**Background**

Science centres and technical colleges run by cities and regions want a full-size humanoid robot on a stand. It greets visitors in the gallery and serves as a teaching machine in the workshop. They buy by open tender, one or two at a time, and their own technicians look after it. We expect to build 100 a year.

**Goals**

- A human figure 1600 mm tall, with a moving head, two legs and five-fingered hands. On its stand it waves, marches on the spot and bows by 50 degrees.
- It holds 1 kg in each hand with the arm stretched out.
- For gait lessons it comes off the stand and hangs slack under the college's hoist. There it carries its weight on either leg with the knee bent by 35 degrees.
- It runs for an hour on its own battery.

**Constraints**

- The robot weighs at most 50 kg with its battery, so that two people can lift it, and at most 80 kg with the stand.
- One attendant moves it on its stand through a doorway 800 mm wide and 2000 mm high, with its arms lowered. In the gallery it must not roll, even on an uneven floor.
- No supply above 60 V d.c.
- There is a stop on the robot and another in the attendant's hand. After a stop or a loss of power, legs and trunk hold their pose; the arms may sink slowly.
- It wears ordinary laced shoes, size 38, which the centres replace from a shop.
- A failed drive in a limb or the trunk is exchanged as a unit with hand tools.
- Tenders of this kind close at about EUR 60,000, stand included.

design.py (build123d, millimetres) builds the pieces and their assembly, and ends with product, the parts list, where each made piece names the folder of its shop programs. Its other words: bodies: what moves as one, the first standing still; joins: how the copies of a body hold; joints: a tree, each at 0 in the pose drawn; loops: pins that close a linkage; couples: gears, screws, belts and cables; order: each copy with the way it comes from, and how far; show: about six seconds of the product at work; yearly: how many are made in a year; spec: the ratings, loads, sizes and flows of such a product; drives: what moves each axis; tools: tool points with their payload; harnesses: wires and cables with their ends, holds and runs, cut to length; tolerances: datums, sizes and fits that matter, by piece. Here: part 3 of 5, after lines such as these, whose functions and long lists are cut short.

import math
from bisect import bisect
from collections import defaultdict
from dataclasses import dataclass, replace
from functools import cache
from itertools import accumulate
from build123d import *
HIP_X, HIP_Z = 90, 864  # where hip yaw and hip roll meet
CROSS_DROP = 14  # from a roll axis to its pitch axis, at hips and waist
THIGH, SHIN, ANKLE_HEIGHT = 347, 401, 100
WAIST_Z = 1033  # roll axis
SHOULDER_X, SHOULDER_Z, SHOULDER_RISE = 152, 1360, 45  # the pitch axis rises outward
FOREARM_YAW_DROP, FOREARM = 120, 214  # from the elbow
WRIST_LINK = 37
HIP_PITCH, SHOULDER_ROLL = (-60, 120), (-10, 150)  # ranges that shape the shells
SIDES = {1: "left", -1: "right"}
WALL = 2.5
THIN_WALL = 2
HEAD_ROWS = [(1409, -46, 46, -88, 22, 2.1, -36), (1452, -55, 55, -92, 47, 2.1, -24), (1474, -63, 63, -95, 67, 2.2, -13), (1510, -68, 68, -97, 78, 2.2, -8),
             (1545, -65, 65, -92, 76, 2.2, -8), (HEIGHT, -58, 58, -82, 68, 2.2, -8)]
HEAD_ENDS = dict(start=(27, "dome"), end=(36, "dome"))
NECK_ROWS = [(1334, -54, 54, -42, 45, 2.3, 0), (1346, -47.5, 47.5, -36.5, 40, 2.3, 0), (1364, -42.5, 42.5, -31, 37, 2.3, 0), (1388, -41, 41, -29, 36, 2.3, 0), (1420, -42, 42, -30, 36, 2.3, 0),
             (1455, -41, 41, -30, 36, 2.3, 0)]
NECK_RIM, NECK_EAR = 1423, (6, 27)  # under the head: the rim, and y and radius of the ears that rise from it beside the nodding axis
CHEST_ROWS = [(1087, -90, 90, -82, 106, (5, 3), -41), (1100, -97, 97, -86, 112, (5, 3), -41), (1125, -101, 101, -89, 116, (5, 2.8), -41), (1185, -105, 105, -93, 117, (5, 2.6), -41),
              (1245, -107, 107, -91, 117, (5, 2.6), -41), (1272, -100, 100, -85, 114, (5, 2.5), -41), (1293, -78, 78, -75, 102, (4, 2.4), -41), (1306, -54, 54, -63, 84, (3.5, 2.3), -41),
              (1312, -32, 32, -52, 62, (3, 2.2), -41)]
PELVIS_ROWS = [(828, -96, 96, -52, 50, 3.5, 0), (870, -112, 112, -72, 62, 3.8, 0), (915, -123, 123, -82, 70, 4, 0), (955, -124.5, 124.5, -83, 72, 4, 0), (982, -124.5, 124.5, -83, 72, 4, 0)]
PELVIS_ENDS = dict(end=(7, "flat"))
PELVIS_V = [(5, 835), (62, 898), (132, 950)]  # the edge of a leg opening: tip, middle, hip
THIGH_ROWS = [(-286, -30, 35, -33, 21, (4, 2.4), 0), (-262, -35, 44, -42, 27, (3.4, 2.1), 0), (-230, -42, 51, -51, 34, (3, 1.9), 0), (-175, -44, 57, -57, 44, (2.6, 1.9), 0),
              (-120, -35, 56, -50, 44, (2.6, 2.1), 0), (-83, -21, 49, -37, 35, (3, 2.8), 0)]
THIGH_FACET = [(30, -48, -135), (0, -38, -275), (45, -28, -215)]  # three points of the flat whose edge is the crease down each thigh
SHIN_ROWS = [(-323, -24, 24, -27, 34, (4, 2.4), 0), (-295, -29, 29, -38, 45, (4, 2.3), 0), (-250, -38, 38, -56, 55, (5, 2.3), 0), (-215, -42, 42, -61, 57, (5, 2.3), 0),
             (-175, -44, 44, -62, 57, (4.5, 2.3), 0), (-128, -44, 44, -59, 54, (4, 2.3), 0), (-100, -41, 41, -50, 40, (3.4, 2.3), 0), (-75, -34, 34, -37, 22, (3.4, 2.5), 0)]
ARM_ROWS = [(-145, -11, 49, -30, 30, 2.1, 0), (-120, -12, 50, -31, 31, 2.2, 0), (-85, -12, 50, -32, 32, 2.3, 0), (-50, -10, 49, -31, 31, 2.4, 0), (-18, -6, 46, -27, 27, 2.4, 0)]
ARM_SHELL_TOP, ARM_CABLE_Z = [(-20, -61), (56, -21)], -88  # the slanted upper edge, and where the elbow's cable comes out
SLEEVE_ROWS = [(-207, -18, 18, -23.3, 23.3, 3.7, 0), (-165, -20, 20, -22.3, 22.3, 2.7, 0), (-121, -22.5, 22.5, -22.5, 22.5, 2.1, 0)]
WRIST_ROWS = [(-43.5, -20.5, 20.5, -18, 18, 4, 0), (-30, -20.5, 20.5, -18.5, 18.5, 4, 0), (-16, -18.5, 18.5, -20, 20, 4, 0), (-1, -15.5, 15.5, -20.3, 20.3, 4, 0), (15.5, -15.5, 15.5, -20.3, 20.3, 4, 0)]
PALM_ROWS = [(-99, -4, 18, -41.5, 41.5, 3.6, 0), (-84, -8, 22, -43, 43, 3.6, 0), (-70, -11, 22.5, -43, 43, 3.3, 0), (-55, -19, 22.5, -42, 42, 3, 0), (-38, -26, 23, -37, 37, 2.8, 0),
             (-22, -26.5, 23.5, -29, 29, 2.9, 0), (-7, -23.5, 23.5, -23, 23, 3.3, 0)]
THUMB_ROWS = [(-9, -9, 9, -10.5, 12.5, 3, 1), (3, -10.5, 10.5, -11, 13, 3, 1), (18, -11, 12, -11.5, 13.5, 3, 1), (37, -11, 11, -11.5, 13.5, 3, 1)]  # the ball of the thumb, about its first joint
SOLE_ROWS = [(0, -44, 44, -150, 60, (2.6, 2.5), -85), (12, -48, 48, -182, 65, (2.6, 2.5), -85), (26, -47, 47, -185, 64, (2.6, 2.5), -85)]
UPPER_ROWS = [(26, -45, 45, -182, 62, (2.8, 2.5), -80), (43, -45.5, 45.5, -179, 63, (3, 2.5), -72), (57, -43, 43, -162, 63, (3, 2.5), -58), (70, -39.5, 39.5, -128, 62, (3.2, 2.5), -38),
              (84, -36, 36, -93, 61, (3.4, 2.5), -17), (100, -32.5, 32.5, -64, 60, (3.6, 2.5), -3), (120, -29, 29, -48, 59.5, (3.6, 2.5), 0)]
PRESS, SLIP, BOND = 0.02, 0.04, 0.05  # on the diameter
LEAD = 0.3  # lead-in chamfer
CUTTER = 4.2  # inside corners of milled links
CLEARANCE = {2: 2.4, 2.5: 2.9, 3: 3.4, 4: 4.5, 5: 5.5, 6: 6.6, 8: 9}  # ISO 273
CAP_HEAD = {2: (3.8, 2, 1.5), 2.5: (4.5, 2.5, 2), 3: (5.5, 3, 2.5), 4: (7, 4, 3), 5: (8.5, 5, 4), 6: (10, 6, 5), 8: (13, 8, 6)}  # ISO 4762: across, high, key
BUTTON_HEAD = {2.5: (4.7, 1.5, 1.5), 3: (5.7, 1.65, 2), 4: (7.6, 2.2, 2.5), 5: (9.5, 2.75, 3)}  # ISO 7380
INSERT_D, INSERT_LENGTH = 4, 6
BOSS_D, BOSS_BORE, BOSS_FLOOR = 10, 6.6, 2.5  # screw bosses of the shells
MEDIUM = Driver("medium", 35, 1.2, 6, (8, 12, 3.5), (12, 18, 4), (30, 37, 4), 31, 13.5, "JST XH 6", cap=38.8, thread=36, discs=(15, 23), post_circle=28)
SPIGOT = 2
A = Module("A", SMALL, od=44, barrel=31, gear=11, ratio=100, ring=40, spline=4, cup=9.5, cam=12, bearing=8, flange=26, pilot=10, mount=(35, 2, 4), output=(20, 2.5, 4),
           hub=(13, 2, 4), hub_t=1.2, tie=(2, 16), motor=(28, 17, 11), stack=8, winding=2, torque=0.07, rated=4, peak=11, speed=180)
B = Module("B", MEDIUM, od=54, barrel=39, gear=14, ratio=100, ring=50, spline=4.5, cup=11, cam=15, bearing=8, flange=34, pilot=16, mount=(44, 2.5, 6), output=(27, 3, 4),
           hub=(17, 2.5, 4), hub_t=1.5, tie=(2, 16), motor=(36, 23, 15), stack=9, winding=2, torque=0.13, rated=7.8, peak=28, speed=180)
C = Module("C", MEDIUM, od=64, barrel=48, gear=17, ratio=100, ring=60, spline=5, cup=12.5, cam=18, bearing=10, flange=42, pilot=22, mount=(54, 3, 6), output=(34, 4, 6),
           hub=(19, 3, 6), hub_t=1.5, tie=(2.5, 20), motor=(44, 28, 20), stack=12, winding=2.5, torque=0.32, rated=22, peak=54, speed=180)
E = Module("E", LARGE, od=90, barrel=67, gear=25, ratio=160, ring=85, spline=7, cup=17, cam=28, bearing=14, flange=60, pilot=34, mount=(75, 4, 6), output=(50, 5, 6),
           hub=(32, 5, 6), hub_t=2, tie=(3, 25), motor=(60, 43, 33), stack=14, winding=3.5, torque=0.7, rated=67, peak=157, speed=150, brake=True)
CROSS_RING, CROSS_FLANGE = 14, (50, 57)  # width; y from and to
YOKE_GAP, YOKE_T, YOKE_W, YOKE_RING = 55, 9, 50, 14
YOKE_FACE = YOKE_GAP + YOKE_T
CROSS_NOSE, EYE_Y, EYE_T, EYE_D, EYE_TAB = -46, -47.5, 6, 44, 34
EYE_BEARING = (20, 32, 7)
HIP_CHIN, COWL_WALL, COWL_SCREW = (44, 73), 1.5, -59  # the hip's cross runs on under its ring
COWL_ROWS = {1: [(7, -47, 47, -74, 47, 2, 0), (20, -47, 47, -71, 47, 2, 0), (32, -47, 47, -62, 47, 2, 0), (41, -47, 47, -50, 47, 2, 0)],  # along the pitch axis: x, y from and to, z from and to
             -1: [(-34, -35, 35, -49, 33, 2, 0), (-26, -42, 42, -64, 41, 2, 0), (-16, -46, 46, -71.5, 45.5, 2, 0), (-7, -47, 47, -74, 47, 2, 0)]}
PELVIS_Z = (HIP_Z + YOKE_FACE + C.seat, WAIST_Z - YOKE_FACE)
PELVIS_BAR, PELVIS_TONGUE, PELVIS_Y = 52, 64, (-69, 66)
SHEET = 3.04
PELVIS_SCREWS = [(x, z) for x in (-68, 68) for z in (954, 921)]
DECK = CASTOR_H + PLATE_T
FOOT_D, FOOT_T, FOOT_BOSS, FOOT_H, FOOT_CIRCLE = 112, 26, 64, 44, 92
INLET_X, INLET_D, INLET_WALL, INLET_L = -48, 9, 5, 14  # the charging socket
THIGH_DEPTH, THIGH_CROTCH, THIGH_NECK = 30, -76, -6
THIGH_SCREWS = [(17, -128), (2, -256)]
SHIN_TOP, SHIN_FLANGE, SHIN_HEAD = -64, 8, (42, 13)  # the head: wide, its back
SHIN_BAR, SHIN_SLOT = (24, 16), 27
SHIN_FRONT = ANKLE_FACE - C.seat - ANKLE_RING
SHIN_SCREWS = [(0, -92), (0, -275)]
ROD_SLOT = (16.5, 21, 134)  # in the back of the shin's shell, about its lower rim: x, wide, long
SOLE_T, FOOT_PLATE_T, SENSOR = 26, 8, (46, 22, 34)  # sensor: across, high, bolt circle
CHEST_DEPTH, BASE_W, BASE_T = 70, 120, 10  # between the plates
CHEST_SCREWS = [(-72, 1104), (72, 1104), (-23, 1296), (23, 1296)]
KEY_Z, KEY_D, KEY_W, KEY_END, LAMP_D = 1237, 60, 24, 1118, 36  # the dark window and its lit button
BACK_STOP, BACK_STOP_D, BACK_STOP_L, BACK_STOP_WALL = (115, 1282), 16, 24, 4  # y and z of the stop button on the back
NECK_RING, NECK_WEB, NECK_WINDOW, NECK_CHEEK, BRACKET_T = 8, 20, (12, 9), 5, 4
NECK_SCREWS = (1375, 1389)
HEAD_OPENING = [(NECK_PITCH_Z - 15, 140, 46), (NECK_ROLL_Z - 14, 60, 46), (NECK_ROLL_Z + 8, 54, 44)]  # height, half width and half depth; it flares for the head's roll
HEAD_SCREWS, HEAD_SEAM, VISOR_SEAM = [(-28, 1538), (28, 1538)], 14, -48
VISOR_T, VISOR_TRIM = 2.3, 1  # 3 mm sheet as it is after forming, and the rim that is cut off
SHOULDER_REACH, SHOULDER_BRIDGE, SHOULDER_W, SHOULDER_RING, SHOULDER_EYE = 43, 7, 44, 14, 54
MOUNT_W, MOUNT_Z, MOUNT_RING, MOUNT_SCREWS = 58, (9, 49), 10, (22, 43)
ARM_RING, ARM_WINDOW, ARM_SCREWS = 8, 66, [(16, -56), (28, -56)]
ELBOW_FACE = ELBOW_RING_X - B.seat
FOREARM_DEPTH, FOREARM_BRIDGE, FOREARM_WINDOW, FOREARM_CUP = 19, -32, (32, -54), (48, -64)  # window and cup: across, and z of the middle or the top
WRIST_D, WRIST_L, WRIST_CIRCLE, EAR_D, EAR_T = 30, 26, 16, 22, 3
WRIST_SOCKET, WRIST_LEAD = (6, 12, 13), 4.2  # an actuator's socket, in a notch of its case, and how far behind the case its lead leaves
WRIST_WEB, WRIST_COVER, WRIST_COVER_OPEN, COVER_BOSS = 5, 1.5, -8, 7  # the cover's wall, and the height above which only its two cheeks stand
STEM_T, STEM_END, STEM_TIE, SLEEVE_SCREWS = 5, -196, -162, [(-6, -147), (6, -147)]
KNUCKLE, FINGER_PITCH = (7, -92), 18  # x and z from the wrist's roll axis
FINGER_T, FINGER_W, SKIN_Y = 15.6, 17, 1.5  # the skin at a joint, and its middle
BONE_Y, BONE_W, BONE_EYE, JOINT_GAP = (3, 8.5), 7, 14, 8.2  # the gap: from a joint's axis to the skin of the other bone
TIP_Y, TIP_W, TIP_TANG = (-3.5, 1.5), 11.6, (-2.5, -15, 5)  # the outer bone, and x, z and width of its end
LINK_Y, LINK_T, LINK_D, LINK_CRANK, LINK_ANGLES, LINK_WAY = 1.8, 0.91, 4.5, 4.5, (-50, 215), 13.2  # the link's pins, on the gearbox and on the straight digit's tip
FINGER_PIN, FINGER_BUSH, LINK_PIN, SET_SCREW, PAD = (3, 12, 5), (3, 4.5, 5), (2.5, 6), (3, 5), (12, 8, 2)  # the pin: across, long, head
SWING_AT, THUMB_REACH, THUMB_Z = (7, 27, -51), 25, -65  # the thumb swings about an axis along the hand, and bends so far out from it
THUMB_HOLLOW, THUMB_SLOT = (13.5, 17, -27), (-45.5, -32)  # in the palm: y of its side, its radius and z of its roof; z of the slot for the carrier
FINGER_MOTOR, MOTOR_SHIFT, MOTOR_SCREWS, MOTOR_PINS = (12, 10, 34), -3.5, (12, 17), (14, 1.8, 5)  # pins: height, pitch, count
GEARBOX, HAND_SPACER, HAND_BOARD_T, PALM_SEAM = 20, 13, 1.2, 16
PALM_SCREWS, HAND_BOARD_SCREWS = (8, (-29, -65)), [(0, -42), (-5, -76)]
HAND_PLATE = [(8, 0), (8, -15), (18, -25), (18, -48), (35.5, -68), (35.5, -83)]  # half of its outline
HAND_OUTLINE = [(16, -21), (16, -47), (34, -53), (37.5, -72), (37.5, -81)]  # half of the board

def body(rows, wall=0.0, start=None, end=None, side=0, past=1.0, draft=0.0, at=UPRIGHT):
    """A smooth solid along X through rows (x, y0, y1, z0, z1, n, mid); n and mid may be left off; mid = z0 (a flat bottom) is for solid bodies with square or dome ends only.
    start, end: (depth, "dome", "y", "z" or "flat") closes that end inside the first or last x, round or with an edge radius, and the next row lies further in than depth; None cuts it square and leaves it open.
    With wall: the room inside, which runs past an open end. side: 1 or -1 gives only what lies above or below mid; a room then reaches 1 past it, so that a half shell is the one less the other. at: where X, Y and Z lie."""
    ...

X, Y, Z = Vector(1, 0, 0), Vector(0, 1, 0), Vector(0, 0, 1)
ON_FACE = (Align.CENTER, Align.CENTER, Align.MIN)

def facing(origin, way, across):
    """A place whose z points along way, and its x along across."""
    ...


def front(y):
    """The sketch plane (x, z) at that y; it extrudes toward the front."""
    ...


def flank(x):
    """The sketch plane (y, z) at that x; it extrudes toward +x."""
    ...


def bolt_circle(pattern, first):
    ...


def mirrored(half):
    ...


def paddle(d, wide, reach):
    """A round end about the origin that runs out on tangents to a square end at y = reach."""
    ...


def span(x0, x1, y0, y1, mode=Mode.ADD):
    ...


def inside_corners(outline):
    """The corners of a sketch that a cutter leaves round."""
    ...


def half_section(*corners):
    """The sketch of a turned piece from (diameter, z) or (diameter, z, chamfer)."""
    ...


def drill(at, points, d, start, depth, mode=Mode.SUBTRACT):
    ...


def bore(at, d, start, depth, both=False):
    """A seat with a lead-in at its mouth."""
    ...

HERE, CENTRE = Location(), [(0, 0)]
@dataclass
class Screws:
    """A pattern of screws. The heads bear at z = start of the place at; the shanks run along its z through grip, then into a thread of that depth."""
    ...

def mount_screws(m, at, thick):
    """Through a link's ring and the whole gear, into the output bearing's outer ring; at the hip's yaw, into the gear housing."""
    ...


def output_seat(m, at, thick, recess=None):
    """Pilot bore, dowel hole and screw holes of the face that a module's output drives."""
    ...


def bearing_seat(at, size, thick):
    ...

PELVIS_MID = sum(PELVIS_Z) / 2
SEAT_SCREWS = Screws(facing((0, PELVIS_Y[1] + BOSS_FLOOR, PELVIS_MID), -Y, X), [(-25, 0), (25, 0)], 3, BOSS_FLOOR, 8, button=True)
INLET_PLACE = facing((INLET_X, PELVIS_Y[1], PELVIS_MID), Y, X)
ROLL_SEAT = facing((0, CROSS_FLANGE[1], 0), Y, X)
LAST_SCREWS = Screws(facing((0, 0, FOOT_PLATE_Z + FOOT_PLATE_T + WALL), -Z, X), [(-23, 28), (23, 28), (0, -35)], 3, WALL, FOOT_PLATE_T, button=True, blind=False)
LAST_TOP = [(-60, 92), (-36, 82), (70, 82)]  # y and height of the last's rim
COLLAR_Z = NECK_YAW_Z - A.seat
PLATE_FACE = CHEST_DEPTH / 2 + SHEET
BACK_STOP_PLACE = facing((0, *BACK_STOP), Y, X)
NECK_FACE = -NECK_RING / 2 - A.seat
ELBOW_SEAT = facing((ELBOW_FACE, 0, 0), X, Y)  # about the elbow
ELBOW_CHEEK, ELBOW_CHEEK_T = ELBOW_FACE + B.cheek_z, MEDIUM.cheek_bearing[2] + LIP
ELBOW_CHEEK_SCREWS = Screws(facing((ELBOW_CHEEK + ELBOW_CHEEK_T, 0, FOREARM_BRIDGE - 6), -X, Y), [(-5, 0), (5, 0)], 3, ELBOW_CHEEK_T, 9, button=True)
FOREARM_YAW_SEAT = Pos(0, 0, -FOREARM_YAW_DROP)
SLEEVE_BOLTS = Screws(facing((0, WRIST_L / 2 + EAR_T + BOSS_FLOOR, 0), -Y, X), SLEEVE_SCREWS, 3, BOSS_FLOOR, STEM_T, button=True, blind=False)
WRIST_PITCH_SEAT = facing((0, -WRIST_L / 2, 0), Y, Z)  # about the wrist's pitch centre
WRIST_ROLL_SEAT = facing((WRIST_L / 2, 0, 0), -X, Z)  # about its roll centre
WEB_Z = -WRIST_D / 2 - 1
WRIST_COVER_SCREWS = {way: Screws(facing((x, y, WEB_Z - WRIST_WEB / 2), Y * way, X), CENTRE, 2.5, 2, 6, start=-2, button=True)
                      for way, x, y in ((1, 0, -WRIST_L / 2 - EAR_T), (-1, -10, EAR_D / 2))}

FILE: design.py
def make_forearm():
    """A fork that tapers past a round window into the cup of the yaw module."""
    (cup, top), cheek, mouth = FOREARM_CUP, ELBOW_FACE - BRACKET_T, 1 - FOREARM_YAW_DROP
    with BuildPart() as forearm:
        with BuildSketch(front(B.flange)) as outline:
            Polygon((cheek, B.flange), (ELBOW_FACE, B.flange), (ELBOW_FACE, FOREARM_BRIDGE), (ELBOW_CHEEK, FOREARM_BRIDGE), (ELBOW_CHEEK, FOREARM_BRIDGE - 12), (cup / 2 + LEAD, top),
                    (-cup / 2 - LEAD, top), (cheek, FOREARM_BRIDGE + 8), align=None)
            fillet(inside_corners(outline), CUTTER)
        extrude(amount=2 * B.flange)
        with BuildSketch(flank(cheek)):
            add(paddle(B.flange + 2, FOREARM_DEPTH, FOREARM_BRIDGE + 5))
            span(-FOREARM_DEPTH / 2, FOREARM_DEPTH / 2, 0, top)
        extrude(amount=ELBOW_CHEEK - cheek, mode=Mode.INTERSECT)
        drill(HERE, CENTRE, cup, mouth, top - mouth, Mode.ADD)
        drill(facing((0, 0, FOREARM_WINDOW[1]), Y, X), CENTRE, FOREARM_WINDOW[0], -cup, 2 * cup)
        drill(FOREARM_YAW_SEAT, CENTRE, A.od + 0.5, 0, A.seat)
        bore(FOREARM_YAW_SEAT, A.barrel, A.seat, FOREARM_YAW_DROP + FOREARM_WINDOW[1] - A.seat)
        mount_screws(A, FOREARM_YAW_SEAT, ARM_RING).clear()
        drill(FOREARM_YAW_SEAT, bolt_circle(A.mount, 30), CAP_HEAD[2][0] + 1.4, A.seat + ARM_RING, FOREARM_YAW_DROP + top - A.seat - ARM_RING)
        output_seat(B, ELBOW_SEAT, BRACKET_T)
        ELBOW_CHEEK_SCREWS.tap()
    return forearm.part


def make_elbow_cheek():
    with BuildPart() as cheek:
        with BuildSketch(flank(ELBOW_CHEEK)):
            add(paddle(MEDIUM.cheek_bearing[1] + 6, FOREARM_DEPTH, FOREARM_BRIDGE - 12))
        extrude(amount=ELBOW_CHEEK_T)
        bearing_seat(ELBOW_SEAT * Pos(0, 0, B.cheek_z), MEDIUM.cheek_bearing, ELBOW_CHEEK_T)
        ELBOW_CHEEK_SCREWS.clear()
    return cheek.part


def wrist_screws(at, rear):
    """Through an ear into a wrist actuator's output or its rear face."""
    return Screws(at * facing((0, 0, WRIST_L), -Z, X) if rear else at, bolt_circle((WRIST_CIRCLE, 2.5, 4), 0), 2.5, EAR_T, 4.5, start=-EAR_T, button=True)


def wrist_ear(at, rear):
    screws = wrist_screws(at, rear)
    screws.clear()
    drill(screws.at, CENTRE, 9, -EAR_T, EAR_T)


def make_wrist_actuator():
    """The bus comes in at a socket in its side, and goes on by a lead that leaves on the axis."""
    x, y, z = WRIST_SOCKET
    with BuildPart() as case:
        revolve(half_section((EAR_D + 0.1, 0.5), (WRIST_D, 0.5, 1), (WRIST_D, WRIST_L, 1), (8.9, WRIST_L), (8.9, WRIST_L + SPIGOT), (0, WRIST_L + SPIGOT), (0, 5), (EAR_D + 0.1, 5)), Axis.Z)
        with Locations((x, y - 2.5, z)):
            Box(WRIST_D, WRIST_D, 8, align=(Align.MIN, Align.MIN, Align.CENTER), mode=Mode.SUBTRACT)
        with Locations((0, 0, WRIST_L)):
            Box(3, 5, WRIST_LEAD + 1, align=(Align.MIN, Align.CENTER, Align.MIN))
        wrist_screws(HERE, True).tap()
    return case.part


def make_wrist_output():
    with BuildPart() as flange:
        revolve(half_section((0, -SPIGOT), (8.9, -SPIGOT), (8.9, 0), (EAR_D, 0), (EAR_D, 5), (0, 5)), Axis.Z)
        wrist_screws(HERE, False).tap()
    return flange.part


def make_wrist_frame():
    back = WRIST_L / 2 + EAR_T
    with BuildPart() as frame:
        with BuildSketch(Plane.XY.offset(-FOREARM_YAW_DROP)) as outline:
            Circle(A.flange / 2 + 1)
            span(-EAR_D / 2, EAR_D / 2, 0, back)
            fillet(inside_corners(outline), CUTTER)
        extrude(amount=-BRACKET_T)
        with BuildSketch(front(back)), Locations((0, -FOREARM)):
            add(paddle(EAR_D, EAR_D, FOREARM - FOREARM_YAW_DROP - BRACKET_T))
        extrude(amount=EAR_T)
        with BuildSketch(Plane.XY.offset(STEM_END)):
            span(-EAR_D / 2, EAR_D / 2, back - STEM_T, back)
        extrude(amount=-FOREARM_YAW_DROP - STEM_END)
        output_seat(A, FOREARM_YAW_SEAT, BRACKET_T)
        wrist_ear(Pos(0, 0, -FOREARM) * WRIST_PITCH_SEAT, True)
        SLEEVE_BOLTS.tap()
    return frame.part


def make_wrist_link():
    """On the pitch actuator's output; it carries the roll actuator's case."""
    outside = -WRIST_L / 2 - EAR_T
    with BuildPart() as link:
        with BuildSketch(Plane.XY.offset(WEB_Z)):
            Polygon((outside, -EAR_D / 2), (-EAR_D / 2, outside), (EAR_D / 2, outside), (EAR_D / 2, -6), (-6, EAR_D / 2), (outside, EAR_D / 2), align=None)
        extrude(amount=-WRIST_WEB)
        with BuildSketch(front(-WRIST_L / 2)):
            add(paddle(EAR_D, EAR_D, WEB_Z))
        extrude(amount=EAR_T)
        with BuildSketch(flank(outside)), Locations((0, -WRIST_LINK)):
            add(paddle(EAR_D, EAR_D, WRIST_LINK + WEB_Z - WRIST_WEB))
        extrude(amount=EAR_T)
        wrist_ear(WRIST_PITCH_SEAT, False)
        wrist_ear(Pos(0, 0, -WRIST_LINK) * WRIST_ROLL_SEAT, True)
        for screws in WRIST_COVER_SCREWS.values():
            screws.tap()
    return link.part


# ---- Hand, about the wrist's roll centre
@dataclass(frozen=True)
class Digit:
    """A finger's or thumb's first bone, and the link that bends the second joint with the first."""
    name: str
    phalanx: float
    straight: float  # the bend of the first joint at which the second is straight
    horns: float  # how near to the first joint its skin comes

    anchor = property(lambda d: crank_pin(LINK_ANGLES[0] - d.straight))
    link = property(lambda d: (LINK_EYE - Z * d.phalanx - crank_pin(LINK_ANGLES[0])).length)


def crank_pin(angle):
    return Vector(LINK_CRANK, 0, 0).rotate(Axis.Y, -angle)


FINGER, THUMB = Digit("Finger", 42, 0, 7), Digit("Thumb", 27, -40, 4)
LINK_EYE, ACROSS_FINGER = crank_pin(LINK_ANGLES[1]), facing((0, 0, 0), Y, X)
HAND_FACE, SPOT = WRIST_L / 2, 1.5
HAND_BOARD_PLACE = facing((HAND_FACE - HAND_SPACER, 0, 0), -X, -Y)
HAND_BOARD_BOLTS = Screws(facing((HAND_FACE - HAND_SPACER - HAND_BOARD_T, 0, 0), X, Y), HAND_BOARD_SCREWS, 3, HAND_BOARD_T + HAND_SPACER, 2 * EAR_T, button=True, blind=False)
KNUCKLES = [Pos(KNUCKLE[0], (k - 1.5) * FINGER_PITCH - SKIN_Y, KNUCKLE[1]) for k in range(4)]
THUMB_ROOT = Pos(-THUMB_REACH, THUMB_ROWS[0][-1], THUMB_Z - SWING_AT[2]) * Rot(0, 0, 180)  # from the swing axis
SWING_SHAFT = facing((0, 0, -MOTOR_SHIFT), X, Y)
CARRIER_EYE = THUMB_ROOT.inverse() * SWING_SHAFT
CARRIER_Z = [CARRIER_EYE.position.Z + y for y in BONE_Y]


def tip_place(digit, bend):
    """Where the link puts the outer half when the first joint is bent so far."""
    joint = (Rot(0, bend, 0) * Pos(0, 0, -digit.phalanx)).position
    reach = digit.anchor - joint
    angle = math.atan2(reach.Z, reach.X) + math.acos((reach.length ** 2 + LINK_CRANK ** 2 - digit.link ** 2) / (2 * reach.length * LINK_CRANK))
    return Pos(joint) * Rot(0, LINK_ANGLES[1] - math.degrees(angle), 0)


def swing_axis(side):
    x, y, z = SWING_AT
    return Pos(x, -side * y, z)


def swing_seat(side):
    """The motor that swings the thumb lies across the hand's plate."""
    return swing_axis(side) * facing((0, 0, 0), Y * side, X) * Pos(0, -MOTOR_SHIFT, 0)


def finger_screws(at, grip=EAR_T - SPOT):
    return Screws(at * facing((FINGER_MOTOR[0] / 2 + grip, MOTOR_SHIFT, 0), -X, Z), [(z, 0) for z in MOTOR_SCREWS], 2, grip, 5)


def palm_screws(way):
    """From the back of the hand, through the half of its shell that lies toward way * y."""
    y, heights = PALM_SCREWS
    return Screws(facing((HAND_FACE + EAR_T + BOSS_FLOOR, way * y, 0), -X, Z), [(z, 0) for z in heights], 3, BOSS_FLOOR, EAR_T + 0.5, button=True, blind=False)


def finger_pins(at=None):
    """A gear motor's pins, two for the motor and three for its potentiometer: y and z on the motor, or their places on the hand's board."""
    z, pitch, count = MOTOR_PINS
    pins = [(MOTOR_SHIFT + (k - count // 2) * pitch, z) for k in range(count)]
    return [tuple((HAND_BOARD_PLACE.inverse() * at * Pos(0, *pin)).position)[:2] for pin in pins] if at else pins

PLATE_MOTORS = [*KNUCKLES, *map(swing_seat, SIDES)]  # plate and board serve either hand


def make_hand_plate():
    with BuildPart() as plate:
        with BuildSketch(flank(HAND_FACE)) as outline:
            Circle(EAR_D / 2)
            Polygon(*mirrored(HAND_PLATE), align=None)
            fillet(inside_corners(outline), CUTTER)
        extrude(amount=EAR_T)
        wrist_ear(WRIST_ROLL_SEAT, False)
        for screws in map(finger_screws, PLATE_MOTORS):
            screws.clear()
            drill(screws.at, screws.points, CAP_HEAD[2][0] + 0.4, -SPOT, SPOT)
        for screws in (HAND_BOARD_BOLTS, palm_screws(1), palm_screws(-1)):
            screws.tap()
    return plate.part


def make_hand_board():
    with BuildPart() as board:
        with BuildSketch():
            Polygon(*mirrored(HAND_OUTLINE), align=None)
            with Locations(*[(-y, z) for y, z in HAND_BOARD_SCREWS]):
                Circle(1.6, mode=Mode.SUBTRACT)
            with Locations(*[pin for at in PLATE_MOTORS for pin in finger_pins(at)]):
                Circle(0.4, mode=Mode.SUBTRACT)
        extrude(amount=HAND_BOARD_T)
    return board.part


def make_finger_motor(digit=None):
    """digit: the one whose link hangs on a stud of its gearbox. The thumb's has leads, and the others have pins."""
    deep, wide, long = FINGER_MOTOR
    with BuildPart() as motor:
        with BuildSketch(front(MOTOR_SHIFT + wide / 2)):
            add(paddle(deep, deep, GEARBOX))
            Circle(1.53, mode=Mode.SUBTRACT)
        extrude(amount=wide)
        drill(HERE, [(0, MOTOR_SHIFT)], wide - 0.4, GEARBOX, long - GEARBOX, Mode.ADD)
        if digit is not THUMB:
            drill(facing((-deep / 2, 0, 0), X, Y), finger_pins(), 0.6, -3, 3, Mode.ADD)
        if digit:
            drill(facing(digit.anchor, Y, X), CENTRE, LINK_PIN[0], 0, BONE_Y[0] - 0.2, Mode.ADD)
        finger_screws(HERE).tap()
    return motor.part


def make_finger_shaft():
    with BuildPart() as shaft:
        Cylinder(1.5, FINGER_W - 2, rotation=(90, 0, 0))
        with Locations((0, 2, 1)):
            Box(3, FINGER_W, 1, align=(Align.CENTER, Align.MIN, Align.MIN), mode=Mode.SUBTRACT)
    return shaft.part


def shaft_eye(at):
    """A set screw on the shaft's flat drives the piece, and frees it for repair."""
    drill(at * ACROSS_FINGER, CENTRE, FINGER_PIN[0] + PRESS, 0, FINGER_W)
    drill(at, [(0, sum(BONE_Y) / 2)], SET_SCREW[0], 0, BONE_EYE)


def bone_outline(digit, play=0):
    with BuildSketch() as outline:
        Circle(BONE_EYE / 2 + play)
        with Locations((0, -digit.phalanx)):
            add(paddle(BONE_W + 2 * play, BONE_W + 2 * play, digit.phalanx))
        fillet(inside_corners(outline), CUTTER - play)
    return outline.sketch


def make_bone(digit):
    with BuildPart() as bone:
        with BuildSketch(front(BONE_Y[1])):
            add(bone_outline(digit))
        extrude(amount=BONE_Y[1] - BONE_Y[0])
        shaft_eye(HERE)
        drill(ACROSS_FINGER, [(0, digit.phalanx)], FINGER_PIN[0] - PRESS, 0, FINGER_W)
    return bone.part


def tang(play, top):
    x, z, wide = TIP_TANG
    half = TIP_W / 2 + play
    Polygon((half, top), (-half, top), (-half, -LINK_CRANK), (x - wide / 2 - play, z - play), (x + wide / 2 + play, z - play), (half, -1), align=None)


def make_tip_bone():
    """The outer half of a finger or thumb, about the second joint. It runs on a bush, and the link's pin is pressed into it."""
    with BuildPart() as bone:
        with BuildSketch(front(TIP_Y[1])):
            Circle(TIP_W / 2)
            tang(0, 0)
        extrude(amount=TIP_Y[1] - TIP_Y[0])
        drill(ACROSS_FINGER, CENTRE, FINGER_BUSH[1], -FINGER_W, 2 * FINGER_W)
        drill(facing(LINK_EYE, Y, X), CENTRE, LINK_PIN[0] - PRESS, -FINGER_W, 2 * FINGER_W)
    return bone.part


def make_thumb_carrier():
    """From the swing motor's shaft, past the thumb's own motor and down its outer face; about the thumb's first joint."""
    face, wide, (x, y, _) = FINGER_MOTOR[0] / 2, FINGER_MOTOR[1] - 2, CARRIER_EYE.position
    with BuildPart() as carrier:
        with BuildSketch(Plane.XY.offset(CARRIER_Z[0])) as outline:
            with Locations((x, y)):
                Circle(BONE_EYE / 2)
            span(x, face + EAR_T, y + 1, y + BONE_EYE / 2)
            span(face, face + EAR_T, MOTOR_SHIFT - wide / 2, y + 1)
            fillet(inside_corners(outline), CUTTER)
        extrude(amount=CARRIER_Z[1] - CARRIER_Z[0])
        with BuildSketch(Plane.XY.offset(CARRIER_Z[0])):
            span(face, face + EAR_T, MOTOR_SHIFT - wide / 2, MOTOR_SHIFT + wide / 2)
        extrude(amount=MOTOR_SCREWS[0] - EAR_T - CARRIER_Z[0])
        shaft_eye(CARRIER_EYE)
        finger_screws(HERE, EAR_T).clear()
    return carrier.part


def make_set_screw():
    d, length = SET_SCREW
    with BuildPart() as screw:
        revolve(half_section((0, 0), (d, 0, 0.5), (d, length), (0, length)), Axis.Z)
        with BuildSketch(Plane.XY.offset(length)):
            RegularPolygon(d / 4, 6, major_radius=False)
        extrude(amount=-2, mode=Mode.SUBTRACT)
    return screw.part


def make_knuckle_pin():
    d, length, head = FINGER_PIN
    with BuildPart() as pin:
        revolve(half_section((0, -length), (d, -length, LEAD), (d, 0), (head, 0), (head, 1, 0.5), (0, 1)), Axis.Z)
    return pin.part


def make_finger_link(digit):
    """From the back of the gearbox across to the inside of the second joint, which it bends about as far again as the first."""
    with BuildPart() as link:
        with BuildSketch() as outline:
            Polygon((0, -LINK_D / 4), (digit.link, 0), (digit.link, LINK_D / 2), (0, LINK_D / 4), align=None)  # it leans away from the second joint's pin
            with Locations((0, 0), (digit.link, 0)):
                Circle(LINK_D / 2)
            fillet([corner for corner in inside_corners(outline) if corner.Y < LINK_D / 3], 1)
        extrude(amount=LINK_T)
        drill(HERE, [(0, 0), (digit.link, 0)], LINK_PIN[0] + 0.05, 0, LINK_T)
    return link.part


def digit_rows(*sizes):
    """From heights, and the share of a joint's section that the skin has there."""
    return [(z, -share * FINGER_T / 2, share * FINGER_T / 2, SKIN_Y - share * FINGER_W / 2, SKIN_Y + share * FINGER_W / 2, full, SKIN_Y) for z, share, full in sizes]


def pocket(x0, x1, y0, y1, z0, z1):
    with Locations((x0, y0, z0)):
        Box(x1 - x0, y1 - y0, z1 - z0, align=Align.MIN, mode=Mode.SUBTRACT)


def make_finger_sleeve(digit):
    """The skin of the first phalanx, slid over bone and link. It ends in one half of the round knuckle."""
    joint, radius, floor = -digit.phalanx, FINGER_T / 2, BONE_Y[0] - BOND
    with BuildPart() as sleeve:
        add(body(digit_rows((joint - radius, 1, 3.2), (joint + 2, 1, 3.2), (-digit.horns, 1.02, 3)), start=(radius, "z")))
        drill(ACROSS_FINGER, CENTRE, BONE_EYE + 1, -FINGER_W, 2 * FINGER_W)
        pocket(-FINGER_T, FINGER_T, -FINGER_W, floor, joint - FINGER_T, joint + JOINT_GAP)
        pocket(-LINK_WAY / 2, LINK_WAY / 2, LINK_Y - 0.4, floor, joint, 0)
        with BuildSketch(front(BONE_Y[1] + BOND)):
            add(bone_outline(digit, BOND))
        extrude(amount=BONE_Y[1] + BOND - LINK_Y, mode=Mode.SUBTRACT)
        drill(ACROSS_FINGER, [(0, digit.phalanx)], FINGER_PIN[0] + 1, 0, FINGER_W)  # for the press's anvil
    return sleeve.part


def pad_place(length, curl):
    """The floor of the pocket in a fingertip, looking out."""
    return Rot(0, curl, 0) * facing((PAD[2] - 7, SKIN_Y, PAD[0] - 1 - length), -X, Z)


def make_pad():
    with BuildPart() as pad:
        with BuildSketch():
            SlotOverall(*PAD[:2])
        extrude(amount=PAD[2])
    return pad.part


def make_fingertip(length, curl):
    """The skin of the outer bone, with the other half of the knuckle."""
    radius = FINGER_T / 2
    with BuildPart() as tip:
        add(Rot(0, curl, 0) * body(digit_rows((-length, 0.78, 2.4), (-0.55 * length, 0.88, 2.7), (-2, 1, 3.2), (radius, 1, 3.2)), start=(7, "dome"), end=(radius, "z")))
        pocket(-FINGER_T, FINGER_T, TIP_Y[1] - 0.1, FINGER_W, -JOINT_GAP, FINGER_T)
        with BuildSketch(front(TIP_Y[1] + BOND)):
            tang(BOND, FINGER_T)
        extrude(amount=TIP_Y[1] - TIP_Y[0] + 2 * BOND, mode=Mode.SUBTRACT)
        drill(ACROSS_FINGER, CENTRE, FINGER_PIN[2] + 0.4, -FINGER_W, FINGER_W)
        with BuildSketch(Plane(pad_place(length, curl))) as recess:
            SlotOverall(PAD[0] + 0.3, PAD[1] + 0.3)
        extrude(recess.sketch, amount=3 * PAD[2], mode=Mode.SUBTRACT)
    return tip.part


def make_thumb_ball():
    """Covers carrier and motor from outside, and is bonded to the carrier."""
    (deep, wide, long), screws = FINGER_MOTOR, finger_screws(HERE, EAR_T)
    inside, outside, low, high = -deep, deep / 2 + EAR_T + BOND, MOTOR_SHIFT - wide / 2 - 0.3, MOTOR_SHIFT + wide / 2 + 0.3
    with BuildPart() as ball:
        add(body(THUMB_ROWS, start=(9, "z"), end=(6, "flat")))
        split(bisect_by=flank(-deep / 2 - 0.5))
        pocket(inside, FINGER_W, low, SKIN_Y + FINGER_W / 2 + 0.5, -FINGER_W, deep / 2)  # the thumb bends here
        pocket(inside, BONE_EYE / 2 + 0.5, low, BONE_Y[1] + 0.5, 0, BONE_EYE / 2 + 0.5)
        pocket(inside, deep / 2 + 0.3, low, high, 0, CARRIER_Z[0])
        pocket(inside, outside, low + 1.2, high - 1.2, MOTOR_SCREWS[0] - EAR_T - 0.2, CARRIER_Z[0])
        pocket(inside, outside, low + 1.2, CARRIER_EYE.position.Y + BONE_EYE / 2 + BOND, CARRIER_Z[0] - 0.2, CARRIER_Z[1] + BOND)
        with BuildSketch(Plane.XY.offset(GEARBOX - 1)), Locations((-deep / 2, MOTOR_SHIFT)):
            SlotCenterToCenter(deep, high - low)
        extrude(amount=long - GEARBOX + 1.3, mode=Mode.SUBTRACT)
        drill(screws.at, screws.points, CAP_HEAD[2][0] + 0.3, -deep, deep + 1)
    return ball.part


# ---- Shells. way is 1 for a front half, whose screws point to +y, and -1 for a back half
SEAM = 0.15  # each half stands back so far


def flipped(rows, side):
    return [(z, *sorted((side * x0, side * x1)), *rest) for z, x0, x1, *rest in rows]


@cache
def skin(rows, wall, start=None, end=None, facet=None):
    """The hollow skin, and the body to the middle of its wall, at which bosses end. facet: three points of a flat on its front."""
    solids = [body(rows, depth, start, end) for depth in (0, wall, wall / 2)]
    if facet:
        a, b, c = map(Vector, facet)
        across = (b - a).cross(c - a)
        flat = Plane(a, z_dir=across * across.Y)
        solids = [solid.split(flat.offset(depth), Keep.TOP) for solid, depth in zip(solids, (0, wall, wall / 2))]
    return solids[0] - solids[1], solids[2]


def keep_half(way, y=0):
    split(bisect_by=front(y - way * SEAM), keep=Keep.TOP if way > 0 else Keep.BOTTOM)


def bosses(at, points, within, d=BOSS_D):
    """Posts from the plane at along its z, out to the skin."""
    with BuildPart() as posts:
        drill(at, points, d, 0, 150, Mode.ADD)
        add(within, mode=Mode.INTERSECT)
    return posts.part


def sunk_bosses(at, points, within):
    """Bosses whose screws go in from outside."""
    add(bosses(at, points, within))
    drill(at, points, BOSS_BORE, BOSS_FLOOR, 150)
    drill(at, points, CLEARANCE[3], 0, BOSS_FLOOR)


def insert_bosses(at, points, within, room=9):
    """Blind bosses with a seat for a bonded insert."""
    add(bosses(at, points, within, BOSS_D - 2))
    drill(at, points, INSERT_D + 0.1, 0, INSERT_LENGTH)
    drill(at, points, CLEARANCE[3], 0, room)


def outward(x, y, z, way):
    """On a frame's face, looking out at the shell."""
    return facing((x, y, z), -Y * way, X)


def limb_half(rows, wall, way, posts, seam=0, **ends):
    """One half of a pair that is screwed together from behind, through the frame. posts: x, z, and y of the frame's front and back."""
    shell, within = skin(tuple(rows), wall, **ends)
    add(shell)
    keep_half(way, seam)
    for x, z, ahead, behind in posts:
        (insert_bosses if way > 0 else sunk_bosses)(outward(x, ahead if way > 0 else behind, z, way), CENTRE, within)


def thigh_posts(side):
    return [(side * x, z, -THIGH_DEPTH / 2, THIGH_DEPTH / 2) for x, z in THIGH_SCREWS]


def arm_posts(side):
    return [(side * x, z, -SHOULDER_RING / 2, SHOULDER_RING / 2) for x, z in ARM_SCREWS]


SHIN_POSTS = [(*SHIN_SCREWS[0], SHIN_FRONT, SHIN_HEAD[1]), (*SHIN_SCREWS[1], -SHIN_BAR[1] / 2, SHIN_BAR[1] / 2)]
NECK_POSTS = [(0, z, -NECK_WEB / 2, NECK_WEB / 2) for z in NECK_SCREWS]
HEAD_POSTS = [(x, z, NECK_FACE - BRACKET_T, NECK_FACE) for x, z in HEAD_SCREWS]


def make_thigh_shell(side, way):
    with BuildPart() as shell:
        limb_half(flipped(THIGH_ROWS, side), WALL, way, thigh_posts(side), facet=tuple((side * x, y, z) for x, y, z in THIGH_FACET))
        with BuildSketch(flank(side * 26)), Locations((0, THIGH_ROWS[0][0])):
            RectangleRounded(22, 30, 6)  # the knee's cables leave here
        extrude(amount=side * 30, mode=Mode.SUBTRACT)
        if way > 0:  # the front of the rim dips, and clears the hip's eye when the knee is drawn up
            split(bisect_by=Plane(Rot(HIP_PITCH[1], 0, 0) * front(EYE_Y - EYE_T - 3.5).location), keep=Keep.TOP)
        else:  # the back is scooped for the roll drive, which it passes when the leg swings back, and notched for the knee's cable
            drive = Rot(HIP_PITCH[0], 0, 0) * Pos(0, 0, CROSS_DROP) * ROLL_SEAT
            drill(drive, CENTRE, E.od + 4, 0, E.seat + YOKE_RING + 6)
            drill(drive, CENTRE, E.barrel + 5, 0, 2 * E.cheek_z)
            with BuildSketch(flank(0)), Locations((28, THIGH_ROWS[-1][0])):
                RectangleRounded(40, 48, 10)
            extrude(amount=-side * 50, mode=Mode.SUBTRACT)
    return shell.part


def make_hip_cowl(way):
    """The outer (way 1) or inner half of the egg round the pitch module, between the cheeks of the thigh."""
    outside, room, within = (body(COWL_ROWS[way], wall, at=Plane.XY) for wall in (0, COWL_WALL, COWL_WALL / 2))
    with BuildPart() as cowl:
        add(outside - room)
        drill(facing((0, 0, CROSS_DROP), Y, X), CENTRE, EYE_BEARING[0] + 4, -E.od, 2 * E.od)  # the shoulder of the cross's trunnion
        sunk_bosses(facing((way * CROSS_RING / 2, 0, COWL_SCREW), X * way, Y), CENTRE, within)
    return cowl.part


def make_shin_shell(way):
    with BuildPart() as shell:
        limb_half(SHIN_ROWS, WALL, way, SHIN_POSTS)
        if way < 0:
            x, wide, long = ROD_SLOT
            with BuildSketch(front(0)), Locations((-x, SHIN_ROWS[0][0]), (x, SHIN_ROWS[0][0])):
                SlotOverall(long, wide, rotation=90)  # room for the push rods
            extrude(amount=-70, mode=Mode.SUBTRACT)
            for side in SIDES:  # each slot runs on round the corner, where it would leave a feather edge
                with BuildSketch(flank(side * x)), Locations((50, SHIN_ROWS[0][0])):
                    RectangleRounded(50, long, 9)
                extrude(amount=side * 30, mode=Mode.SUBTRACT)
    return shell.part


def make_arm_shell(side, way):
    with BuildPart() as shell:
        limb_half(flipped(ARM_ROWS, side), THIN_WALL, way, arm_posts(side))
        with BuildSketch(front(0)):
            Polygon(*[(side * x, z) for x, z in ARM_SHELL_TOP], *[(side * x, 0) for x, _ in ARM_SHELL_TOP[::-1]], align=None)
        extrude(amount=50, both=True, mode=Mode.SUBTRACT)
        if way < 0:
            with BuildSketch(flank(0)), Locations((0, ARM_CABLE_Z)):
                SlotOverall(38, 10)
            extrude(amount=-side * 20, mode=Mode.SUBTRACT)
        armpit = Rot(0, side * (SHOULDER_ROLL[0] - 90 - SHOULDER_RISE), 0)
        drill(armpit, CENTRE, C.od + 2, SHOULDER_REACH - 1, C.cheek_z, Mode.SUBTRACT)  # room for the pitch module and its mount
        with Locations(armpit * Pos(0, 0, SHOULDER_REACH + MOUNT_Z[0] - 1)):
            Box(MOUNT_W + 2, CHEST_DEPTH, MOUNT_Z[1], align=ON_FACE, mode=Mode.SUBTRACT)
    return shell.part


def make_head_shell(way):
    """The frame round the visor (way 1) or the skull."""
    within = skin(tuple(HEAD_ROWS), WALL, **HEAD_ENDS)[1]
    with BuildPart() as shell:
        limb_half(HEAD_ROWS, WALL, way, HEAD_POSTS * (way < 0), HEAD_SEAM, **HEAD_ENDS)
        if way > 0:
            split(bisect_by=front(VISOR_SEAM + 2 * BOND), keep=Keep.BOTTOM)
            for x, z, ahead, _ in HEAD_POSTS:  # a lug from each temple, out of the camera's sight
                with BuildPart():
                    with BuildSketch(front(ahead)), Locations((2 * x, z)):
                        SlotCenterToCenter(2 * abs(x), BOSS_D)
                    extrude(amount=BOSS_D)
                    add(within, mode=Mode.INTERSECT)
                drill(outward(x, ahead, z, way), CENTRE, INSERT_D + 0.1, 0, INSERT_LENGTH)
                drill(outward(x, ahead, z, way), CENTRE, CLEARANCE[3], 0, BOSS_D)
        for z, wide, deep in HEAD_OPENING:
            with BuildSketch(Plane.XY.offset(z)):
                Ellipse(wide, deep)
        loft(ruled=True, mode=Mode.SUBTRACT)
    return shell.part


def visor_sheet():
    """The face of the head as a formed sheet, before it is trimmed."""
    face = body(HEAD_ROWS, **HEAD_ENDS).split(front(VISOR_SEAM + 2 * VISOR_TRIM), Keep.TOP).faces().sort_by(SortBy.AREA)[-1]
    return Solid.thicken(face, -VISOR_T)


def make_visor():
    """Smoked sheet, formed hot and bonded to its frame. It looks black from outside, and the camera sees through it."""
    with BuildPart() as visor:
        add(visor_sheet())
        split(bisect_by=front(VISOR_SEAM), keep=Keep.TOP)
    return visor.part


def make_pelvis_shell(way):
    hollow, within = skin(tuple(PELVIS_ROWS), THIN_WALL, **PELVIS_ENDS)
    (tip, low), _, (hip, high) = PELVIS_V
    with BuildPart() as shell:
        add(hollow)
        keep_half(way)
        with BuildSketch(front(0)):
            with BuildLine():
                ThreePointArc(*PELVIS_V)
                ThreePointArc(*[(-x, z) for x, z in PELVIS_V])
                Line((-tip, low), (tip, low))
                Polyline((hip, high), (hip, WAIST_Z), (-hip, WAIST_Z), (-hip, high))
            make_face()
            if way < 0:
                span(-hip, hip, low, HIP_Z + YOKE_FACE + 3, Mode.SUBTRACT)  # the roll drives swing under it
                span(-FOOT_BOSS / 2 - 2, FOOT_BOSS / 2 + 2, low, PELVIS_Z[0] + 1, Mode.SUBTRACT)
        extrude(amount=100, both=True, mode=Mode.INTERSECT)
        with BuildSketch(Plane.XY.offset(PELVIS_Z[1] - 0.5)):  # openings in the top for the waist yoke and the hips' wires
            span(-YOKE_W / 2 - 5, YOKE_W / 2 + 5, EYE_Y - EYE_T - 4, 100)
            SlotOverall(2 * HIP_X + C.barrel + 3, C.barrel + 3)
        extrude(amount=30, mode=Mode.SUBTRACT)
        if way > 0:
            sunk_bosses(outward(0, PELVIS_Y[0] - SHEET, 0, way), PELVIS_SCREWS, within)
        else:
            sunk_bosses(outward(0, PELVIS_Y[1], PELVIS_MID, way), SEAT_SCREWS.points, within)
            drill(INLET_PLACE, CENTRE, 2 * INLET_D, 0, 20)
    return shell.part


def keyhole(gap):
    with BuildSketch(front(-PLATE_FACE - 30)) as outline:
        with Locations((0, KEY_Z)):
            Circle(KEY_D / 2 + gap)
        with Locations((0, (KEY_Z + KEY_END) / 2)):
            RectangleRounded(KEY_W + 2 * gap, KEY_Z - KEY_END + 2 * gap, 7)
    return outline.sketch


def make_chest_shell(way):
    hollow, within = skin(tuple(CHEST_ROWS), WALL)
    with BuildPart() as shell:
        add(hollow)
        keep_half(way)
        with BuildSketch(flank(0)), Locations((0, 1300)):
            RectangleRounded(2 * PLATE_FACE + 8, 200, 4)  # the frame's shoulders come out here
        extrude(amount=120, both=True, mode=Mode.SUBTRACT)
        sunk_bosses(outward(0, -way * PLATE_FACE, 0, way), [(x, way * z) for x, z in CHEST_SCREWS], within)
        if way > 0:
            extrude(keyhole(0.05), amount=50, mode=Mode.SUBTRACT)
        else:
            with BuildSketch(front(150)):  # air slots, and room for the waist's roll drive
                with Locations((0, 1240)), GridLocations(0, 9, 1, 4):
                    SlotOverall(90, 4)
                with Locations((0, CHEST_ROWS[0][0])):
                    RectangleRounded(96, 34, 12)
            extrude(amount=70, mode=Mode.SUBTRACT)
            drill(BACK_STOP_PLACE, CENTRE, BACK_STOP_D + 12, -21, 21, Mode.ADD)
            drill(BACK_STOP_PLACE, CENTRE, BACK_STOP_D + 6, -BACK_STOP_L, BACK_STOP_L - BACK_STOP_WALL)
            drill(BACK_STOP_PLACE, CENTRE, BACK_STOP_D + 0.3, -BACK_STOP_WALL, BACK_STOP_WALL)
    return shell.part


LAMP_PLACE = facing((0, -87.5, KEY_Z), -Y, X)


def make_chest_window():
    with BuildPart() as window:
        add(skin(tuple(CHEST_ROWS), WALL)[0])
        extrude(keyhole(0), amount=50, mode=Mode.INTERSECT)
        drill(LAMP_PLACE, CENTRE, LAMP_D + 0.1, -10, 30)
    return window.part


def make_power_button():
    with BuildPart() as lamp:
        revolve(half_section((0, -4), (LAMP_D, -4), (LAMP_D, 5, 1), (0, 5)), Axis.Z)
    return lamp.part


def make_neck_shell(way):
    """One waisted cover from the chest frame into the head. It turns with the yaw drive, and the head nods and tilts over it."""
    with BuildPart() as cover:
        limb_half(NECK_ROWS, THIN_WALL, way, NECK_POSTS)
        with BuildSketch(flank(0)):
            span(-60, 60, COLLAR_Z, NECK_RIM)
            with Locations((NECK_EAR[0], NECK_RIM)):
                Circle(NECK_EAR[1])
        extrude(amount=60, both=True, mode=Mode.INTERSECT)
    return cover.part


def make_wrist_sleeve(way):
    """Its outer (way 1) or inner half."""
    hollow, within = skin(tuple(SLEEVE_ROWS), THIN_WALL)
    with BuildPart() as sleeve:
        add(hollow)
        sunk_bosses(outward(0, WRIST_L / 2 + EAR_T, 0, -1), [(x, -z) for x, z in SLEEVE_SCREWS], within)
        split(bisect_by=flank(way * SEAM), keep=Keep.TOP if way > 0 else Keep.BOTTOM)
    return sleeve.part


def make_wrist_cover(way):
    """One half of the wrist's skin, on the link. Its cheek rolls inside the sleeve, and its lower rim inside the hand."""
    hollow, within = skin(tuple(WRIST_ROWS), WRIST_COVER, end=(WRIST_ROWS[-1][0], "z"))
    screws = WRIST_COVER_SCREWS[way]
    with BuildPart() as cover:
        add(hollow)
        keep_half(way)
        pocket(-WRIST_D, WRIST_D, -WRIST_L / 2 - 0.5, WRIST_L / 2 + EAR_T + 0.4, WRIST_COVER_OPEN, WRIST_D)  # the pitch actuator's case is the skin here
        pocket(HAND_FACE - 0.5, HAND_FACE + EAR_T + 0.5, -WRIST_D, WRIST_D, -2 * WRIST_LINK, -WRIST_LINK - 2)  # the hand's plate swings here
        add(bosses(screws.at * Rot(180, 0, 0), CENTRE, within, COVER_BOSS))
        screws.clear()
        drill(screws.at, CENTRE, BUTTON_HEAD[2.5][0] + 0.3, screws.start - WRIST_D, WRIST_D)
    return cover.part


def thumb_hollow(side, wall):
    """What the ball of the thumb sweeps."""
    (edge, radius, roof), (x, y, _) = THUMB_HOLLOW, SWING_AT
    with BuildPart() as room:
        with BuildSketch(Plane.XY.offset(roof + wall)):
            span(-2 * y, x, -side * (edge - wall), -side * 3 * y)
            with Locations((x, 0)):
                SlotCenterToCenter(2 * y, 2 * (radius - wall), rotation=90, mode=Mode.SUBTRACT)
        extrude(amount=KNUCKLE[1])
    return room.part


@cache
def hand_skin(side):
    outside, room, within = (body(PALM_ROWS, wall) for wall in (0, THIN_WALL, THIN_WALL / 2))
    return (outside - thumb_hollow(side, 0)) - (room - thumb_hollow(side, THIN_WALL)), within


def make_palm(side, way):
    """The hand's shell (way 1), or its thumb's side. Each slides on across the hand, and comes off with two screws."""
    hollow, within = hand_skin(side)
    gap, far, fingers = side * way * SEAM, 2 * SWING_AT[1], 2 * FINGER_PITCH + 0.3
    with BuildPart() as shell:
        add(hollow)
        with BuildSketch(Plane.XY):
            Polygon((far, gap), (0, gap), (0, gap - side * PALM_SEAM), (-far, gap - side * PALM_SEAM), (-far, side * way * far), (far, side * way * far), align=None)
        extrude(amount=2 * KNUCKLE[1], mode=Mode.INTERSECT)
        pocket(-far, KNUCKLE[0] + BONE_W, -fingers, fingers, 2 * KNUCKLE[1], KNUCKLE[1] + BONE_EYE / 2)  # the fingers close here
        if way < 0:
            pocket(-far, SWING_AT[0] + BONE_W, -far, far, *THUMB_SLOT)
        sunk_bosses(facing((HAND_FACE + EAR_T, 0, 0), X, Y), [(side * way * PALM_SCREWS[0], z) for z in PALM_SCREWS[1]], within)
    return shell.part


def make_last():
    """The hollow form of a foot, on the foot plate. It fills the shoe's toe, instep and heel, and the laces close on it."""
    floor, outside = SOLE_T + FOOT_PLATE_T, WALL + 1.2
    with BuildPart() as room:
        add(body(UPPER_ROWS, outside + THIN_WALL))
        split(bisect_by=Plane.XY.offset(floor + WALL))
    with BuildPart() as last:
        add(body(UPPER_ROWS, outside))
        with BuildSketch(flank(0)):
            Polygon((-200, floor), (LAST_TOP[-1][0], floor), *LAST_TOP[::-1], (-200, LAST_TOP[0][1]), align=None)
        extrude(amount=60, both=True, mode=Mode.INTERSECT)
        add(room.part, mode=Mode.SUBTRACT)
        with BuildSketch(Plane.XY.offset(floor)):
            Circle(SENSOR[0] / 2 + 1)
            with Locations((0, -95)):
                SlotOverall(110, 40, rotation=90)
        extrude(amount=WALL, mode=Mode.SUBTRACT)
        drill(Pos(0, 0, ANKLE_HEIGHT) * LAST_SCREWS.at, LAST_SCREWS.points, CLEARANCE[3], 0, WALL)
    return last.part


SHOE_CAPS = [[(-200, 20), (-60, 20), (-100, 40), (-150, 44), (-156, 62), (-200, 62)], [(0, 20), (80, 20), (80, 84), (44, 84)]]  # toe cap and heel counter, seen from the side
SHOE_COLLAR, SHOE_THROAT, EYESTAY, TONGUE = [(-50, 104), (5, 90), (66, 108)], (20, 67), 46, (40, 119)  # throat and tongue: wide, and the height at which they end
EYELET_X, LACE = 16, (5, 1.6)  # a flat lace: wide, thick
EYELETS = [(-124, 71.5), (-106, 78), (-89, 85), (-74, 92.5), (-60, 101)]  # y and z


def make_sneaker_sole():
    with BuildPart() as sole:
        add(body(SOLE_ROWS))
    return sole.part


def instep(wide, low):
    """A strip up the front of the shoe, with a round lower end."""
    with BuildSketch(front(-20)) as strip:
        with Locations((0, low)):
            RectangleRounded(wide, ANKLE_HEIGHT, 0.4 * wide, align=(Align.CENTER, Align.MIN))
    return strip.sketch


def make_sneaker_upper():
    (ahead, high), _, (behind, heel) = SHOE_COLLAR
    with BuildPart() as overlays:
        with BuildSketch(flank(0)):
            for outline in SHOE_CAPS:
                Polygon(*outline, align=None)
        extrude(amount=60, both=True)
        extrude(instep(EYESTAY, SHOE_THROAT[1] - 4), amount=130, dir=-Y)
    with BuildPart() as upper:
        add(body(UPPER_ROWS, -1, past=0))
        add(overlays.part, mode=Mode.INTERSECT)
        add(body(UPPER_ROWS))
        add(body(UPPER_ROWS, WALL), mode=Mode.SUBTRACT)
        with BuildSketch(flank(0)):
            with BuildLine():
                ThreePointArc(*SHOE_COLLAR)
                Polyline((ahead, high), (-200, high), (-200, 0), (behind, 0), (behind, heel))
            make_face()
        extrude(amount=60, both=True, mode=Mode.INTERSECT)
        extrude(instep(*SHOE_THROAT), amount=150, dir=-Y, mode=Mode.SUBTRACT)
    return upper.part

def make_sneaker_tongue():
    """It lies in the throat under the lace, and stands above the collar."""
    (wide, top), collar = TONGUE, SHOE_COLLAR[0][1]
    with BuildPart() as outline:
        with BuildSketch(front(-20)):
            with Locations((0, collar + 0.2)):
                RectangleRounded(wide, top - collar - 0.2, 7, align=(Align.CENTER, Align.MIN))
        extrude(amount=150)
        extrude(instep(*SHOE_THROAT), amount=150, dir=-Y)
        split(bisect_by=Plane.XY.offset(top), keep=Keep.BOTTOM)
    with BuildPart() as tongue:
        add(body(UPPER_ROWS, 0.3, past=0))
        add(body(UPPER_ROWS, WALL + 0.4), mode=Mode.SUBTRACT)
        add(outline.part, mode=Mode.INTERSECT)
    return tongue.part


def make_sneaker_lace():
    """Crossed from eyelet to eyelet, and tied in a bow."""
    (wide, thick), (first, *_, last) = LACE, [Vector(0, *at) for at in EYELETS]
    along = (last - first).normalized()
    out = X.cross(along)
    with BuildPart() as lace:
        with BuildSketch(Plane(first - out * thick, x_dir=X, z_dir=out)):
            SlotCenterToCenter(2 * EYELET_X, wide)
            for low, high in zip(EYELETS, EYELETS[1:]):
                start, end = ((Vector(0, *at) - first).dot(along) for at in (low, high))
                for way in (1, -1):
                    SlotCenterPoint((0, (start + end) / 2), (way * EYELET_X, end), wide)
        extrude(amount=3 * thick)
        with BuildSketch(Plane(last + out * thick, x_dir=X, z_dir=out)):
            with Locations((-14, 0), (14, 0)):
                Ellipse(13, 8)
                Ellipse(13 - wide / 2, 8 - wide / 2, mode=Mode.SUBTRACT)
            Circle(wide)
        extrude(amount=wide)
        add(body(UPPER_ROWS, -1, past=0), mode=Mode.SUBTRACT)
    return lace.part


# ---- Putting it together: every copy is placed, given to its body and entered in the order of assembly
PLACES, BODIES = defaultdict(list), defaultdict(list, pelvis=[])
JOINS, JOINTS, LOOPS, COUPLES, DRIVES, TOOLS, ORDER = [], [], [], [], [], [], []
FRAMES, UNITS = {}, {}  # a body's frame; an axis's module
ROBOT = Pos(0, 0, DECK)
TURNED = {1: HERE, -1: Rot(0, 0, 180)}
BEARING_NAMES = {(6, 10, 3): "MR106", (8, 12, 3.5): "MR128", (12, 18, 4): "6701", (15, 21, 4): "6702", (20, 32, 7): "6804", (30, 37, 4): "6706", (35, 44, 5): "6707"}


def point(frame, *at):
    return [round(v, 3) for v in (frame * Pos(*at)).position]


def heading(frame, way):
    return [round(v, 6) for v in (frame * Pos(way)).position - frame.position]


def place(piece, at, on):
    PLACES[piece].append(at)
    BODIES[on].append(f"{piece}-{len(PLACES[piece])}")
    return BODIES[on][-1]


def copy_of(piece, on):
    return next(name for name in BODIES[on] if name.startswith(piece + "-"))


def put(steps, copies, frame, way, travel):
    steps.append({"put": copies, "from": heading(frame, way), "travel": travel} if any("put" in step for step in steps) else {"put": copies})


def fit(steps, piece, at, on, way=Z, travel=60, join=None):
    """One copy, which comes from way in its own frame. join: the copy that holds it, and how."""
    name = place(piece, at, on)
    put(steps, [name], at, way, travel)
    if join:
        JOINS.append([name, *join])
    return name


def fit_group(steps, name, group, frame, way, travel):
    steps.append({"group": name, "steps": group})
    put(steps, ["@" + name], frame, way, travel)


def screw_in(steps, frame, screws, on, sunk=2):
    piece = f"{'Button' if screws.button else 'Cap'} screw M{screws.d}x{screws.length}"
    names = [place(piece, frame * screws.at * Pos(x, y, screws.start) * Rot(180, 0, 0), on) for x, y in screws.points]
    put(steps, names, frame * screws.at, -Z, screws.length + sunk)
    return names[-1]


def fit_bearing(steps, size, at, shaft, housing, way, how="press"):
    """shaft, housing: the copy that holds each ring, or None where it slides, and its body. how: the join that holds them."""
    rings = [place(f"Bearing {BEARING_NAMES[size]} {ring}", at, on) for ring, (_, on) in (("inner", shaft), ("outer", housing))]
    JOINS.extend([ring, seat, how] for ring, (seat, _) in zip(rings, (shaft, housing)) if seat)
    put(steps, rings, at, way, 70)


def hinge(name, on, moves, frame, axis, travel=None, drawn=0, after=None):
    """after: what must move first for the whole travel."""
    FRAMES[moves] = frame
    JOINTS.append({"name": name, "type": "hinge", "on": on, "moves": moves, "at": point(frame, 0, 0, 0), "axis": heading(frame, axis)})
    if travel:
        JOINTS[-1]["range"] = [end - drawn for end in travel]
    if after:
        JOINTS[-1]["after"] = after
